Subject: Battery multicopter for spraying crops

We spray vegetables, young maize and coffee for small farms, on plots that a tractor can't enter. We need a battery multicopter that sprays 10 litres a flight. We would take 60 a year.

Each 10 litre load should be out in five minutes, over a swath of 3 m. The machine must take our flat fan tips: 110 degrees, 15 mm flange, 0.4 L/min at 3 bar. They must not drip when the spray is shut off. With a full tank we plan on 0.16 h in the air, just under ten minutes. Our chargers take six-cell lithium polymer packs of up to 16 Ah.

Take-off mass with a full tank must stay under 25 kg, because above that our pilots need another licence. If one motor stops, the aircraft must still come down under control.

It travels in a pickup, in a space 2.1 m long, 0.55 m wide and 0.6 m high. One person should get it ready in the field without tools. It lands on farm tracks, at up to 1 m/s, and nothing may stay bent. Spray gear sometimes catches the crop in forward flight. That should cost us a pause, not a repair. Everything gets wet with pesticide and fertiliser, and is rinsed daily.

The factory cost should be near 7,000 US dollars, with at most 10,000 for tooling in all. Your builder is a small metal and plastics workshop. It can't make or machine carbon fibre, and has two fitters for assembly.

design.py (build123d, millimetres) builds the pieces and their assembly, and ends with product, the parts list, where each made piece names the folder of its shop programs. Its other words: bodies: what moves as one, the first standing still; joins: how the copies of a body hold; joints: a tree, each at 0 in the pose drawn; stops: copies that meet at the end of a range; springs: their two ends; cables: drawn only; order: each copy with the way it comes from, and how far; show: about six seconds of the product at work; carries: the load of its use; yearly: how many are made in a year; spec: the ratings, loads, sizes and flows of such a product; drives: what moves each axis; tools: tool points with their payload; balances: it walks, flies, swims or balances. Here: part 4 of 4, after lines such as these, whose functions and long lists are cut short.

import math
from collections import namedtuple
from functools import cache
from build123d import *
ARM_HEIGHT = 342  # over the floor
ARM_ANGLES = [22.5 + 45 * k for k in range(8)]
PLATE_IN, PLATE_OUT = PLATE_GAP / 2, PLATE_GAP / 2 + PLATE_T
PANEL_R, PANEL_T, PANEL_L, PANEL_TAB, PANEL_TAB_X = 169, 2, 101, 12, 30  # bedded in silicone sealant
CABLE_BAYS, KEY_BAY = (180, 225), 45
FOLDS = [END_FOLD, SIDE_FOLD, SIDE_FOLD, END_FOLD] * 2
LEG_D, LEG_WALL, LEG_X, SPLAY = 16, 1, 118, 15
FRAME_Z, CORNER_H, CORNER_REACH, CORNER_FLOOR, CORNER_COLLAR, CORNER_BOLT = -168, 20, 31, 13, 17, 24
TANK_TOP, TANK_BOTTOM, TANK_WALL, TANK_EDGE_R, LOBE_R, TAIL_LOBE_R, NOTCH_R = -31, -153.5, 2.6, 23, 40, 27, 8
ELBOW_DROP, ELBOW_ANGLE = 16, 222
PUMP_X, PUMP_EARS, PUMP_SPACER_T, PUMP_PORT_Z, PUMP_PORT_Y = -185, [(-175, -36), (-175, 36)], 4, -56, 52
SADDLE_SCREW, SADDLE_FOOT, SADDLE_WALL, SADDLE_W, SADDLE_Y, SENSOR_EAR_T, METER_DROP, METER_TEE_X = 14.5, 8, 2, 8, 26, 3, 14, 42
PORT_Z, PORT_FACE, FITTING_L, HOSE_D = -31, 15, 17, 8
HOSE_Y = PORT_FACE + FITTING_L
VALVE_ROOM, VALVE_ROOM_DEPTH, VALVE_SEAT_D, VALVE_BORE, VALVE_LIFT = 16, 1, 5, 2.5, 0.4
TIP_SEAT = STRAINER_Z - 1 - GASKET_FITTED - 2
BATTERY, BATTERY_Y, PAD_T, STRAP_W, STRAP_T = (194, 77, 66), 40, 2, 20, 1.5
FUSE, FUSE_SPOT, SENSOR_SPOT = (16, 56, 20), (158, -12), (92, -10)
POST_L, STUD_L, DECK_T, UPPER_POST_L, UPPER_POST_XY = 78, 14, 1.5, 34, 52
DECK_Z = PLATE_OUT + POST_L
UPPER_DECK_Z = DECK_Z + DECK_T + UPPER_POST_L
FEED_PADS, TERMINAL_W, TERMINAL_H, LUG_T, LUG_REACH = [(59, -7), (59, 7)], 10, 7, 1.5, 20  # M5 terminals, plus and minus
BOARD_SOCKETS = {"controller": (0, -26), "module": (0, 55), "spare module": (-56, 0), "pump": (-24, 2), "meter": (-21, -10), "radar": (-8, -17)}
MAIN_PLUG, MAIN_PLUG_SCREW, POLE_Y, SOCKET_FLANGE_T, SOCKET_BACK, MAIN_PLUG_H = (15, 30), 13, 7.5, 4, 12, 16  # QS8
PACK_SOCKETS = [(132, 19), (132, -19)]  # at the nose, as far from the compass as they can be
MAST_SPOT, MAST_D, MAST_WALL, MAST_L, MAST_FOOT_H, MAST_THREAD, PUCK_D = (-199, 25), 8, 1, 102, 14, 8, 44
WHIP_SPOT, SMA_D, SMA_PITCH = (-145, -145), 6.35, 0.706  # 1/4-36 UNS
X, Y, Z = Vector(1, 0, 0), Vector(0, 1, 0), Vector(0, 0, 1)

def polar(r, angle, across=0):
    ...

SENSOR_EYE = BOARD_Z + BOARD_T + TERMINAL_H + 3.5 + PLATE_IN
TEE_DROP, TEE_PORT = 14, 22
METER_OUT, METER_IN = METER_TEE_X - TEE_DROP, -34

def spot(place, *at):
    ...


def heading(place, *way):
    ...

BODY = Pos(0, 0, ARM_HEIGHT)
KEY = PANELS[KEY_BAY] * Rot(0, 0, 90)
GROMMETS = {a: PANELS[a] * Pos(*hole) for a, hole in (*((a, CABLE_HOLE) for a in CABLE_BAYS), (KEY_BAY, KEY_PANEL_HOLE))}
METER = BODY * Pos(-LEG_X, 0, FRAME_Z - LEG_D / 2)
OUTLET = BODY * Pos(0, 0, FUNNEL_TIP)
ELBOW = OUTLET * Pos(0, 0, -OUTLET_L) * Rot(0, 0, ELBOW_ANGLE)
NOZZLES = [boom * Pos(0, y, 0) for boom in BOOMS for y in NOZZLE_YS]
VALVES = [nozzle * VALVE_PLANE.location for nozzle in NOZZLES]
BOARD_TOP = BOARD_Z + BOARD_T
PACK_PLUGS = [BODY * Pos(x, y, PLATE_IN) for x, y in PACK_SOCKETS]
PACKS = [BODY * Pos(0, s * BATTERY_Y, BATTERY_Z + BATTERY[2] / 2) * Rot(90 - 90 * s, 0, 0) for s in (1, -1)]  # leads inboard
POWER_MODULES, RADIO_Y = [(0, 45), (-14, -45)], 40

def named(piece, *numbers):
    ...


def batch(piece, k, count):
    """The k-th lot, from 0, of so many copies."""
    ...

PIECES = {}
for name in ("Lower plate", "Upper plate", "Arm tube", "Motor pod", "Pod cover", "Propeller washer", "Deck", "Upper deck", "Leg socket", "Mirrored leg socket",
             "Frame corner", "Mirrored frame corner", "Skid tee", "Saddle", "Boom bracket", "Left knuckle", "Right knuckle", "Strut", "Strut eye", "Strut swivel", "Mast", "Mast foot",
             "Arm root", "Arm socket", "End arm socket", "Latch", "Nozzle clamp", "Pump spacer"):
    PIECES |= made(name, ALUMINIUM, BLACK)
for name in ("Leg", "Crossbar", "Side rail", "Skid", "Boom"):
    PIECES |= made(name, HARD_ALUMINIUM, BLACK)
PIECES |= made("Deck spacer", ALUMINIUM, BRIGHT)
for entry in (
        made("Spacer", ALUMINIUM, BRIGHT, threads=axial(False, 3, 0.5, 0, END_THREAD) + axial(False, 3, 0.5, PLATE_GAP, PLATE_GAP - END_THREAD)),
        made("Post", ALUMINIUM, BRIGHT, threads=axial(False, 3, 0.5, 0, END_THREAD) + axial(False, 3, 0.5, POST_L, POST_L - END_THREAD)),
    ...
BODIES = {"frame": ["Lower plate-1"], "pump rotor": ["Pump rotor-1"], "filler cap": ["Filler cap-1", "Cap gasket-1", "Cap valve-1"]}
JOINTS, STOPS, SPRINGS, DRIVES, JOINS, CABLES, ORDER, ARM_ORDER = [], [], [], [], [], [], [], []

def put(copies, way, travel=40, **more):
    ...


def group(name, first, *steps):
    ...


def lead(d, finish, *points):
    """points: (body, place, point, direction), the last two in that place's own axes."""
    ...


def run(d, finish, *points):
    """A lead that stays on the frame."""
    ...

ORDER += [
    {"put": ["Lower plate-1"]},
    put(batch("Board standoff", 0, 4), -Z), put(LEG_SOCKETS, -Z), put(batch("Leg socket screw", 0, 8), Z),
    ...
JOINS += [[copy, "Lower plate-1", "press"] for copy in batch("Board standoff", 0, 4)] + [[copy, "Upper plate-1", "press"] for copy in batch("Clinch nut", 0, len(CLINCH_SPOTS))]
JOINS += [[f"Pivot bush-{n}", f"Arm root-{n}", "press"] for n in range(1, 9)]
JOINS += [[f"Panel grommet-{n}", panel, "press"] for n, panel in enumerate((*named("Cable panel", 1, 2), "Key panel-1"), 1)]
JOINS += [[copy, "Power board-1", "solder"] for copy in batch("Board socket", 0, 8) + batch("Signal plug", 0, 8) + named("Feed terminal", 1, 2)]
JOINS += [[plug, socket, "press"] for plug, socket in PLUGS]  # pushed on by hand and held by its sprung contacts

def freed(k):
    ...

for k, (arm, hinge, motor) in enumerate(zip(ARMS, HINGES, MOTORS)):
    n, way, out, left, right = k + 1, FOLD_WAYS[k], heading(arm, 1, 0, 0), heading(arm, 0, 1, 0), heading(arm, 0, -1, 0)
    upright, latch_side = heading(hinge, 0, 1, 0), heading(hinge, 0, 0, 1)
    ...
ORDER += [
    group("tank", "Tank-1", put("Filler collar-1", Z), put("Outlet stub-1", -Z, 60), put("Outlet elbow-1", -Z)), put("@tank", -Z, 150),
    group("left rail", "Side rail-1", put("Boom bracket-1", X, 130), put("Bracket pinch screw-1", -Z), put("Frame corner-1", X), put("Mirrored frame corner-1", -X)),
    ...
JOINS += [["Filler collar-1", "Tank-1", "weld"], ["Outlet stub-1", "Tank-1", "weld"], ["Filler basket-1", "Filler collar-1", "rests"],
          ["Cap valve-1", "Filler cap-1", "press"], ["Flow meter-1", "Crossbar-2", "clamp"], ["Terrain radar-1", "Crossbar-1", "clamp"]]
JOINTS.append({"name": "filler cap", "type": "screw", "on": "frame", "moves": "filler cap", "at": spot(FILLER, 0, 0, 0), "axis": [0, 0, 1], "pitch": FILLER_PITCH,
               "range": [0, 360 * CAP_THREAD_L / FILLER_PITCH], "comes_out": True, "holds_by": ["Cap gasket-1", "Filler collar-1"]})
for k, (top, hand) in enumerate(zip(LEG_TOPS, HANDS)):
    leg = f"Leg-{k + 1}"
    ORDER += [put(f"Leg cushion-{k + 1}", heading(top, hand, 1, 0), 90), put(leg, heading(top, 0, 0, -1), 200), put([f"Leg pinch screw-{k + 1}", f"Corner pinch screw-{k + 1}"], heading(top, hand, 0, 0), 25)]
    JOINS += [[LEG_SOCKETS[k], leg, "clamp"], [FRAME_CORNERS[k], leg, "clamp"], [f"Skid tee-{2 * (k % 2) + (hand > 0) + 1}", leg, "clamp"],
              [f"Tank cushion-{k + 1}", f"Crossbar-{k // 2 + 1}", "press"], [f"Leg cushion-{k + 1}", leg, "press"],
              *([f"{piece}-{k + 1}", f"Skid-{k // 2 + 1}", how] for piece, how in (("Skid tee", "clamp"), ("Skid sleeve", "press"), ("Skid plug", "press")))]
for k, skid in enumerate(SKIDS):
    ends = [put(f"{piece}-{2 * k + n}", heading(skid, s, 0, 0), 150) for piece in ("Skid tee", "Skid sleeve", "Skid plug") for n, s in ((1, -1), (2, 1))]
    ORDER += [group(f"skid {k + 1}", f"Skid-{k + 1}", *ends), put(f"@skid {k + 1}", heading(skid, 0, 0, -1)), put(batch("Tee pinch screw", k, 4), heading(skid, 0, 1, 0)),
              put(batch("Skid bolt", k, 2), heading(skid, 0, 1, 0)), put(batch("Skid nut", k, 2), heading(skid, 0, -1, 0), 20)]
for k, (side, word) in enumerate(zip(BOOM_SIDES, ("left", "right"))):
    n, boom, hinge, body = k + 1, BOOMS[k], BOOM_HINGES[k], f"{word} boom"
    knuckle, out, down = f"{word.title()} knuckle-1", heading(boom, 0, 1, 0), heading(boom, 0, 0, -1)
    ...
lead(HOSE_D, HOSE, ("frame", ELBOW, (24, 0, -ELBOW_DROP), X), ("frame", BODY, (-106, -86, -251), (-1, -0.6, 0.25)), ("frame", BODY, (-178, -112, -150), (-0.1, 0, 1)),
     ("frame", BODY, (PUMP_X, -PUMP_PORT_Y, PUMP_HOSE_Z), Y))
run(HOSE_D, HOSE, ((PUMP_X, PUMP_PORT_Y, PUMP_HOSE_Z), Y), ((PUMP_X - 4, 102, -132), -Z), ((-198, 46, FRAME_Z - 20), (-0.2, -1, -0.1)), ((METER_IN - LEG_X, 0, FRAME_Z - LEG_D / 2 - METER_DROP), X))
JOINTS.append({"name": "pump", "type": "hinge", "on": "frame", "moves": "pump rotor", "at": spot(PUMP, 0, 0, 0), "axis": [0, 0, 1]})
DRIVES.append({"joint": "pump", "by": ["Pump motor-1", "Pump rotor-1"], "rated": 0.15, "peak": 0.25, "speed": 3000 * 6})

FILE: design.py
# Arms, electronics, batteries, dome, filler cap and propellers
UNITS = {"Power module-1": "Deck-1", "Power module-2": "Deck-1", "Autopilot pad-1": "Deck-1", "Positioning unit-1": "Upper deck-1", "Receiver-1": "Upper deck-1", "Telemetry radio-1": "Upper deck-1"}
UNITS_ON_TAPE = [*UNITS.items(), ("Flight controller-1", "Autopilot pad-1"), *((pad, "Battery tray-1") for pad in batch("Battery pad", 0, 2) + batch("Stop pad", 0, 4))]
JOINS += [[copy, base, "glue"] for copy, base in UNITS_ON_TAPE]  # double-sided tape, which peels off for a change
JOINS += [["Mast-1", "Mast foot-1", "glue"], ["Satellite antenna-1", "Mast-1", "glue"]]
JOINS += [[f"Battery strap-{n}", held, "tie"] for n in (1, 2) for held in (f"Battery-{n}", "Battery tray-1")]  # closed by hook and loop
ORDER += [
    *ARM_ORDER,
    # All leads are plugged in through the open hatch; then the tray closes it.
    *({"put": [f"Arm plug-{k + 1}"], "path": [[*polar(26, a), 0], [0, 0, 120]]} for k, a in enumerate(ARM_ANGLES)),
    put("Mast-1", Z), put("Satellite antenna-1", Z), *(put(f"Panel grommet-{n}", heading(place, 0, 0, -1), 10) for n, place in enumerate(GROMMETS.values(), 1)),
    group("tray", "Battery tray-1", put(batch("Stop pad", 0, 4), X), put(named("Battery pad", 1, 2), Z)), put("@tray", Z, 100), put(named("Tray screw", 1, 2), Z),
    group("decks", "Deck-1", put(batch("Deck spacer", 0, 4), Z), put(batch("Deck screw", 0, 4), -Z), put(list(UNITS)[:3], Z, 50), put("Flight controller-1", Z, 50),
          put("Upper deck-1", Z), put(batch("Deck screw", 2, 4), Z), put(list(UNITS)[3:], Z)),
    put("@decks", Z), put(batch("Deck screw", 1, 4), Z), put("Dome seal-1", Z, 160),
    # Each pack slides in from the nose, under the deck, and has its own strap and plug. The arming plug goes in last of all.
    *({"put": [pack], "path": [[0, 0, 1], [330, 0, 0]]} for pack in named("Battery", 1, 2)),
    {"put": named("Battery strap", 1, 2), "in_place": "tied"}, put(named("Pack plug", 1, 2), Z, 90), put("Dome-1", Z, 180), put(batch("Dome screw", 0, 4), Z),
    put("Filler basket-1", Z, 80), group("cap", "Filler cap-1", put("Cap gasket-1", -Z), put("Cap valve-1", Z)), put("@cap", Z, 80),
    put(batch("Anticlockwise propeller", 0, 4) + batch("Clockwise propeller", 0, 4), Z), put(batch("Propeller washer", 0, 8), Z), put(batch("Propeller screw", 0, 16), Z),
    put("Main plug-1", heading(KEY, 0, 0, 1))]

# Electrics
# 44.4 V: two 6-cell 16 Ah packs in series, 80 A in hover with a full tank, 216 A for seconds at the peak. Each has its own QS8 plug, and a balance socket for the charger.
#   The link between them runs through a 200 A fuse and the arming plug; 8 AWG, laid in pairs at the nose, ends in lugs on the varnished power board.
#   Rotors 1 to 8: 58 N of thrust and 27 A each at 6500 rpm, 1.8 times the take-off weight in all; XT60 and 14 AWG to a 60 A controller in the pod, three phase leads to the motor. No brake or encoder.
#   Pump: 1.4 A through the board's fuse; its driver is built in, and one lead carries supply and signal. Its Micro-Fit plug fits no other socket.
# 12 V, 0.5 A: the board's step-down converter, behind a fuse of its own, for the radar (JST XH, 4 ways) and the flow meter (JST GH, 3 ways), and behind one more for the two lamps.
# 5 V, 3 A: two power modules, each behind its own fuse and on its own input of the flight controller, which feeds receiver, telemetry radio, positioning unit, compass and current sensor.
# Signals: one harness from the flight controller to the board, which passes them on to the controllers, pump, meter and radar. The modules report the voltage, the Hall sensor the current.
# Stop: the arming plug, outside the body, breaks the whole supply; it stays out while dome, packs, tank or arms are worked on. The transmitter's cut switch stops all throttle signals
#   and the pump. On a lost link or at a fifth of the charge, the flight controller stops the pump and lands.
SOCKET_X, SOCKET_Y, POLE_Z, LUG_Z = *PACK_SOCKETS[0], PLATE_IN - SOCKET_BACK, SENSOR_EYE - PLATE_IN
for pack, plug, s in zip(PACKS, PACK_PLUGS, (1, -1)):
    for y, pole, finish in zip((-18, -27), (POLE_Y, -POLE_Y), ("black rubber", "red rubber")[::s]):
        lead(6.5, finish, ("frame", pack, (BATTERY[0] / 2, y, 0), X), ("frame", plug, (0, s * pole, MAIN_PLUG_H), -Z))
for (x, y), s, finish in zip(FEED_PADS, (-1, 1), ("red rubber", "black rubber")):
    run(6.5, finish, ((SOCKET_X, s * (SOCKET_Y + POLE_Y), POLE_Z), (-0.3, -0.1 * s, -1)), ((SENSOR_SPOT[0] + 8, s * 10, LUG_Z - 1), (-1, -0.15 * s, 0.15)), ((x + LUG_REACH, y, LUG_Z), -X))
FUSE_BACK = FUSE_SPOT[0] - FUSE[0] / 2
run(6.5, "blue rubber", ((SOCKET_X, SOCKET_Y - POLE_Y, POLE_Z), -Z), ((FUSE_BACK, -4, -12), (1, -0.8, -0.2)))
lead(6.5, "blue rubber", ("frame", BODY, (FUSE_SPOT[0], FUSE_SPOT[1] + FUSE[1] / 2, -6), (-0.6, 1, 0.2)), ("frame", BODY, (122, 64, 8), (-0.6, 1, 0)), ("frame", KEY, (0, POLE_Y, -SOCKET_BACK), (0, -0.6, 1)))
lead(6.5, "blue rubber", ("frame", KEY, (0, -POLE_Y, -SOCKET_BACK), (0, 0.5, -1)), ("frame", BODY, (110, 66, 12), (0.3, -1, 0)), ("frame", BODY, (112, 20, 10), (0.1, -1, -0.3)),
     ("frame", BODY, (SOCKET_X, POLE_Y - SOCKET_Y, POLE_Z), (0.8, -0.7, 0.7)))
DECK_TOP, UPPER_TOP = DECK_Z + DECK_T, UPPER_DECK_Z + DECK_T
run(4.5, "black rubber", ((*BOARD_SOCKETS["controller"], BOARD_TOP + 2), (0, -0.5, 1)), ((0, -60, 8), -Y), ((38, -100, 30), Z), ((30, -98, 80), (-0.3, 0.1, 1)), ((23, -62, DECK_TOP + 14), Y), ((23, -25, DECK_TOP + 14), Y))
run(2.5, "black rubber", ((SENSOR_SPOT[0], SENSOR_SPOT[1] - 14, 6), -Y), ((56, -70, 10), (-0.3, -1, 0)), ((46, -106, 30), Z), ((38, -98, 84), (-0.3, 0.1, 1)), ((31, -62, DECK_TOP + 14), Y), ((31, -25, DECK_TOP + 14), Y))
for (x, y), name, via, s in zip(POWER_MODULES, ("module", "spare module"), ((20, 80, 6), (-46, -60, 8)), (1, -1)):
    run(3, "red rubber", ((*BOARD_SOCKETS[name], BOARD_TOP + 2), (0, 0.5 * s, 1)), (via, (0.3, s, 0.2)), ((38 * s, 100 * s, 30), Z), ((30 * s, 98 * s, 80), (-0.3 * s, -0.1 * s, 1)),
        ((x + 10 * s, 72 * s, DECK_TOP + 7), -s * Y), ((x + 10 * s, y + 15 * s, DECK_TOP + 7), -s * Y))
    run(2.5, "black rubber", ((x + 29 * s, y, DECK_TOP + 7), s * X), ((x + 42 * s, 36 * s, DECK_TOP + 10), -s * Y), ((32 * s, 25 * s, DECK_TOP + 14), (-s, -0.4 * s, 0)))
for y, x, z in ((RADIO_Y, 26, 6.5), (0, 33, 7.5), (-RADIO_Y, 30, 6)):
    run(3.2, "black rubber", ((x, y, UPPER_TOP + z), X), ((62, 0.8 * y, UPPER_TOP + z - 3), (1, 0, -0.6)), ((70, 0.5 * y, UPPER_TOP - 10), -Z), ((50, 0.25 * y, DECK_TOP + 14), -X))


def in_grommet(bay, x=0, y=0):
    return spot(Pos(0, 0, -ARM_HEIGHT) * GROMMETS[bay], x, y, PANEL_T / 2)


# The satellite antenna's lead is tied down the outside of its mast.
run(3, "black rubber", ((MAST_SPOT[0], MAST_SPOT[1] - 10, PLATE_OUT + MAST_L + 4), -Z), ((MAST_SPOT[0], MAST_SPOT[1] - 8, 70), -Z), ((MAST_SPOT[0] + 2, 4, PLATE_OUT), -Z), (in_grommet(180, 0, 2.2), X),
    ((-122, 44, 20), (0.2, 0.2, 1)), ((-136, 40, 80), Z), ((-92, 10, DECK_TOP + 30), (1, -0.3, 0.8)), ((-33, 0, UPPER_TOP + 7.5), X))
run(2, "black rubber", ((*WHIP_SPOT, -PLATE_OUT + 8), Z), ((-140, -138, -6), (1, 1, 0)), (in_grommet(225), (1, 1, 0)), ((-52, -112, 20), (0.2, 0.2, 1)), ((-46, -104, 90), Z),
    ((-56, -72, UPPER_TOP), (0, 1, 0.8)), ((-30, -RADIO_Y, UPPER_TOP + 6), X))
run(4, "black rubber", ((*BOARD_SOCKETS["pump"], BOARD_TOP + 2), (-0.5, 0.2, 1)), ((-50, 10, 8), -X), (in_grommet(180, -1.4, -1.2), -X), ((PUMP_X - 14, 10, -PLATE_OUT - PUMP_SPACER_T), -Z))
run(2.5, "black rubber", ((*BOARD_SOCKETS["meter"], BOARD_TOP + 2), (-0.4, 0, 1)), ((-50, -10, 8), -X), (in_grommet(180, 2.2, -1.2), -X), ((PUMP_X - 35, -6, -40), (-0.2, -0.1, -1)),
    ((PUMP_X - 30, -12, -120), (0.3, 0, -1)), ((-LEG_X - 20, -10, FRAME_Z - 16), X))
run(2.5, "black rubber", ((*BOARD_SOCKETS["radar"], BOARD_TOP + 2), (0.2, 0.3, 1)), ((20, 20, 10), (1, 0.8, 0)), ((84, 64, 12), (1, 0.5, 0)), (in_grommet(KEY_BAY), (1, 1, 0)), ((153, 112, -26), (-0.2, 0, -1)),
    ((136, 112, -70), (0, 0.25, -1)), ((136, 130, -150), -Z), ((134, 100, FRAME_Z - 20), -Y), ((LEG_X, 21, FRAME_Z - 17), -Y))

STOWED = {f"arm fold {k + 1}": fold for k, fold in enumerate(FOLDS)} | {"left boom fold": 90, "right boom fold": 90}
SPIN = {f"rotor {k + 1}": (-1) ** k for k in range(8)} | {"pump": 1}

product = {
    "name": "Eight-rotor crop sprayer",
    "yearly": 60,
    "balances": True,
    "pieces": PIECES,
    "bodies": BODIES,
    "joins": JOINS,
    "joints": JOINTS,
    "stops": STOPS,
    "springs": SPRINGS,
    "drives": DRIVES,
    "tools": [{"on": "Tank-1", "at": spot(BODY, 0, 0, (TANK_TOP + TANK_BOTTOM) / 2), "payload_kg": 10}],
    "cables": CABLES,
    "order": ORDER,
    # The tank is held in rubber on all sides: on the crossbars' cushions, under the buffers, and by the legs' cushions in its notches.
    "carries": [{"on": ["Tank-1"], "newtons": 100}],
    "show": [
        {"move": {joint: angle for k in range(8) for joint, angle in freed(k).items()}, "seconds": 0.4},
        {"move": STOWED, "seconds": 1.2},
        {"move": dict.fromkeys(STOWED, 0), "seconds": 1.2},
        {"move": {f"latch {n}": 0 for n in range(1, 9)}, "seconds": 0.2},
        {"light": True, "move": {**{joint: 360 * way for joint, way in SPIN.items()}, **{f"drip valve {n}": VALVE_LIFT for n in range(1, 7)}}, "seconds": 0.8},
        {"move": {joint: 2160 * way for joint, way in SPIN.items()}, "seconds": 3, "steady": True}],
    "spec": {
        "grams": 14000, "volts": 44.4, "watts": 3550, "run_hours": 0.16,
        "loads": [{"in": "Tank-1", "bar": 0.03}, {"in": "Nozzle body-1", "bar": 5}, {"on": "Motor base-1", "newtons": 60, "way": [0, 0, 1]}],
        "flows": [
            {"of": "water", "bar": 0.03, "in": spot(OUTLET, 0, 0, -2), "out": spot(ELBOW, 22, 0, -ELBOW_DROP), "bore": 5},
            {"of": "water", "bar": 3, "in": spot(METER, METER_IN + 2, 0, -METER_DROP), "out": spot(METER, METER_TEE_X, TEE_PORT - 2, -METER_DROP), "bore": 5},
            # A nozzle, up to its diaphragm and on from there; the pressure bends the diaphragm off the seat between the two
            {"of": "water", "bar": 3, "in": spot(NOZZLES[2], 0, 2 - HOSE_Y, PORT_Z), "out": spot(VALVES[2], -7.5, 0, -2.7), "bore": 2},
            {"of": "water", "bar": 3, "in": spot(VALVES[2], 0, 0, -2.5), "out": spot(NOZZLES[2], 0, 0, TIP_SEAT - 3), "bore": 1}]},
}
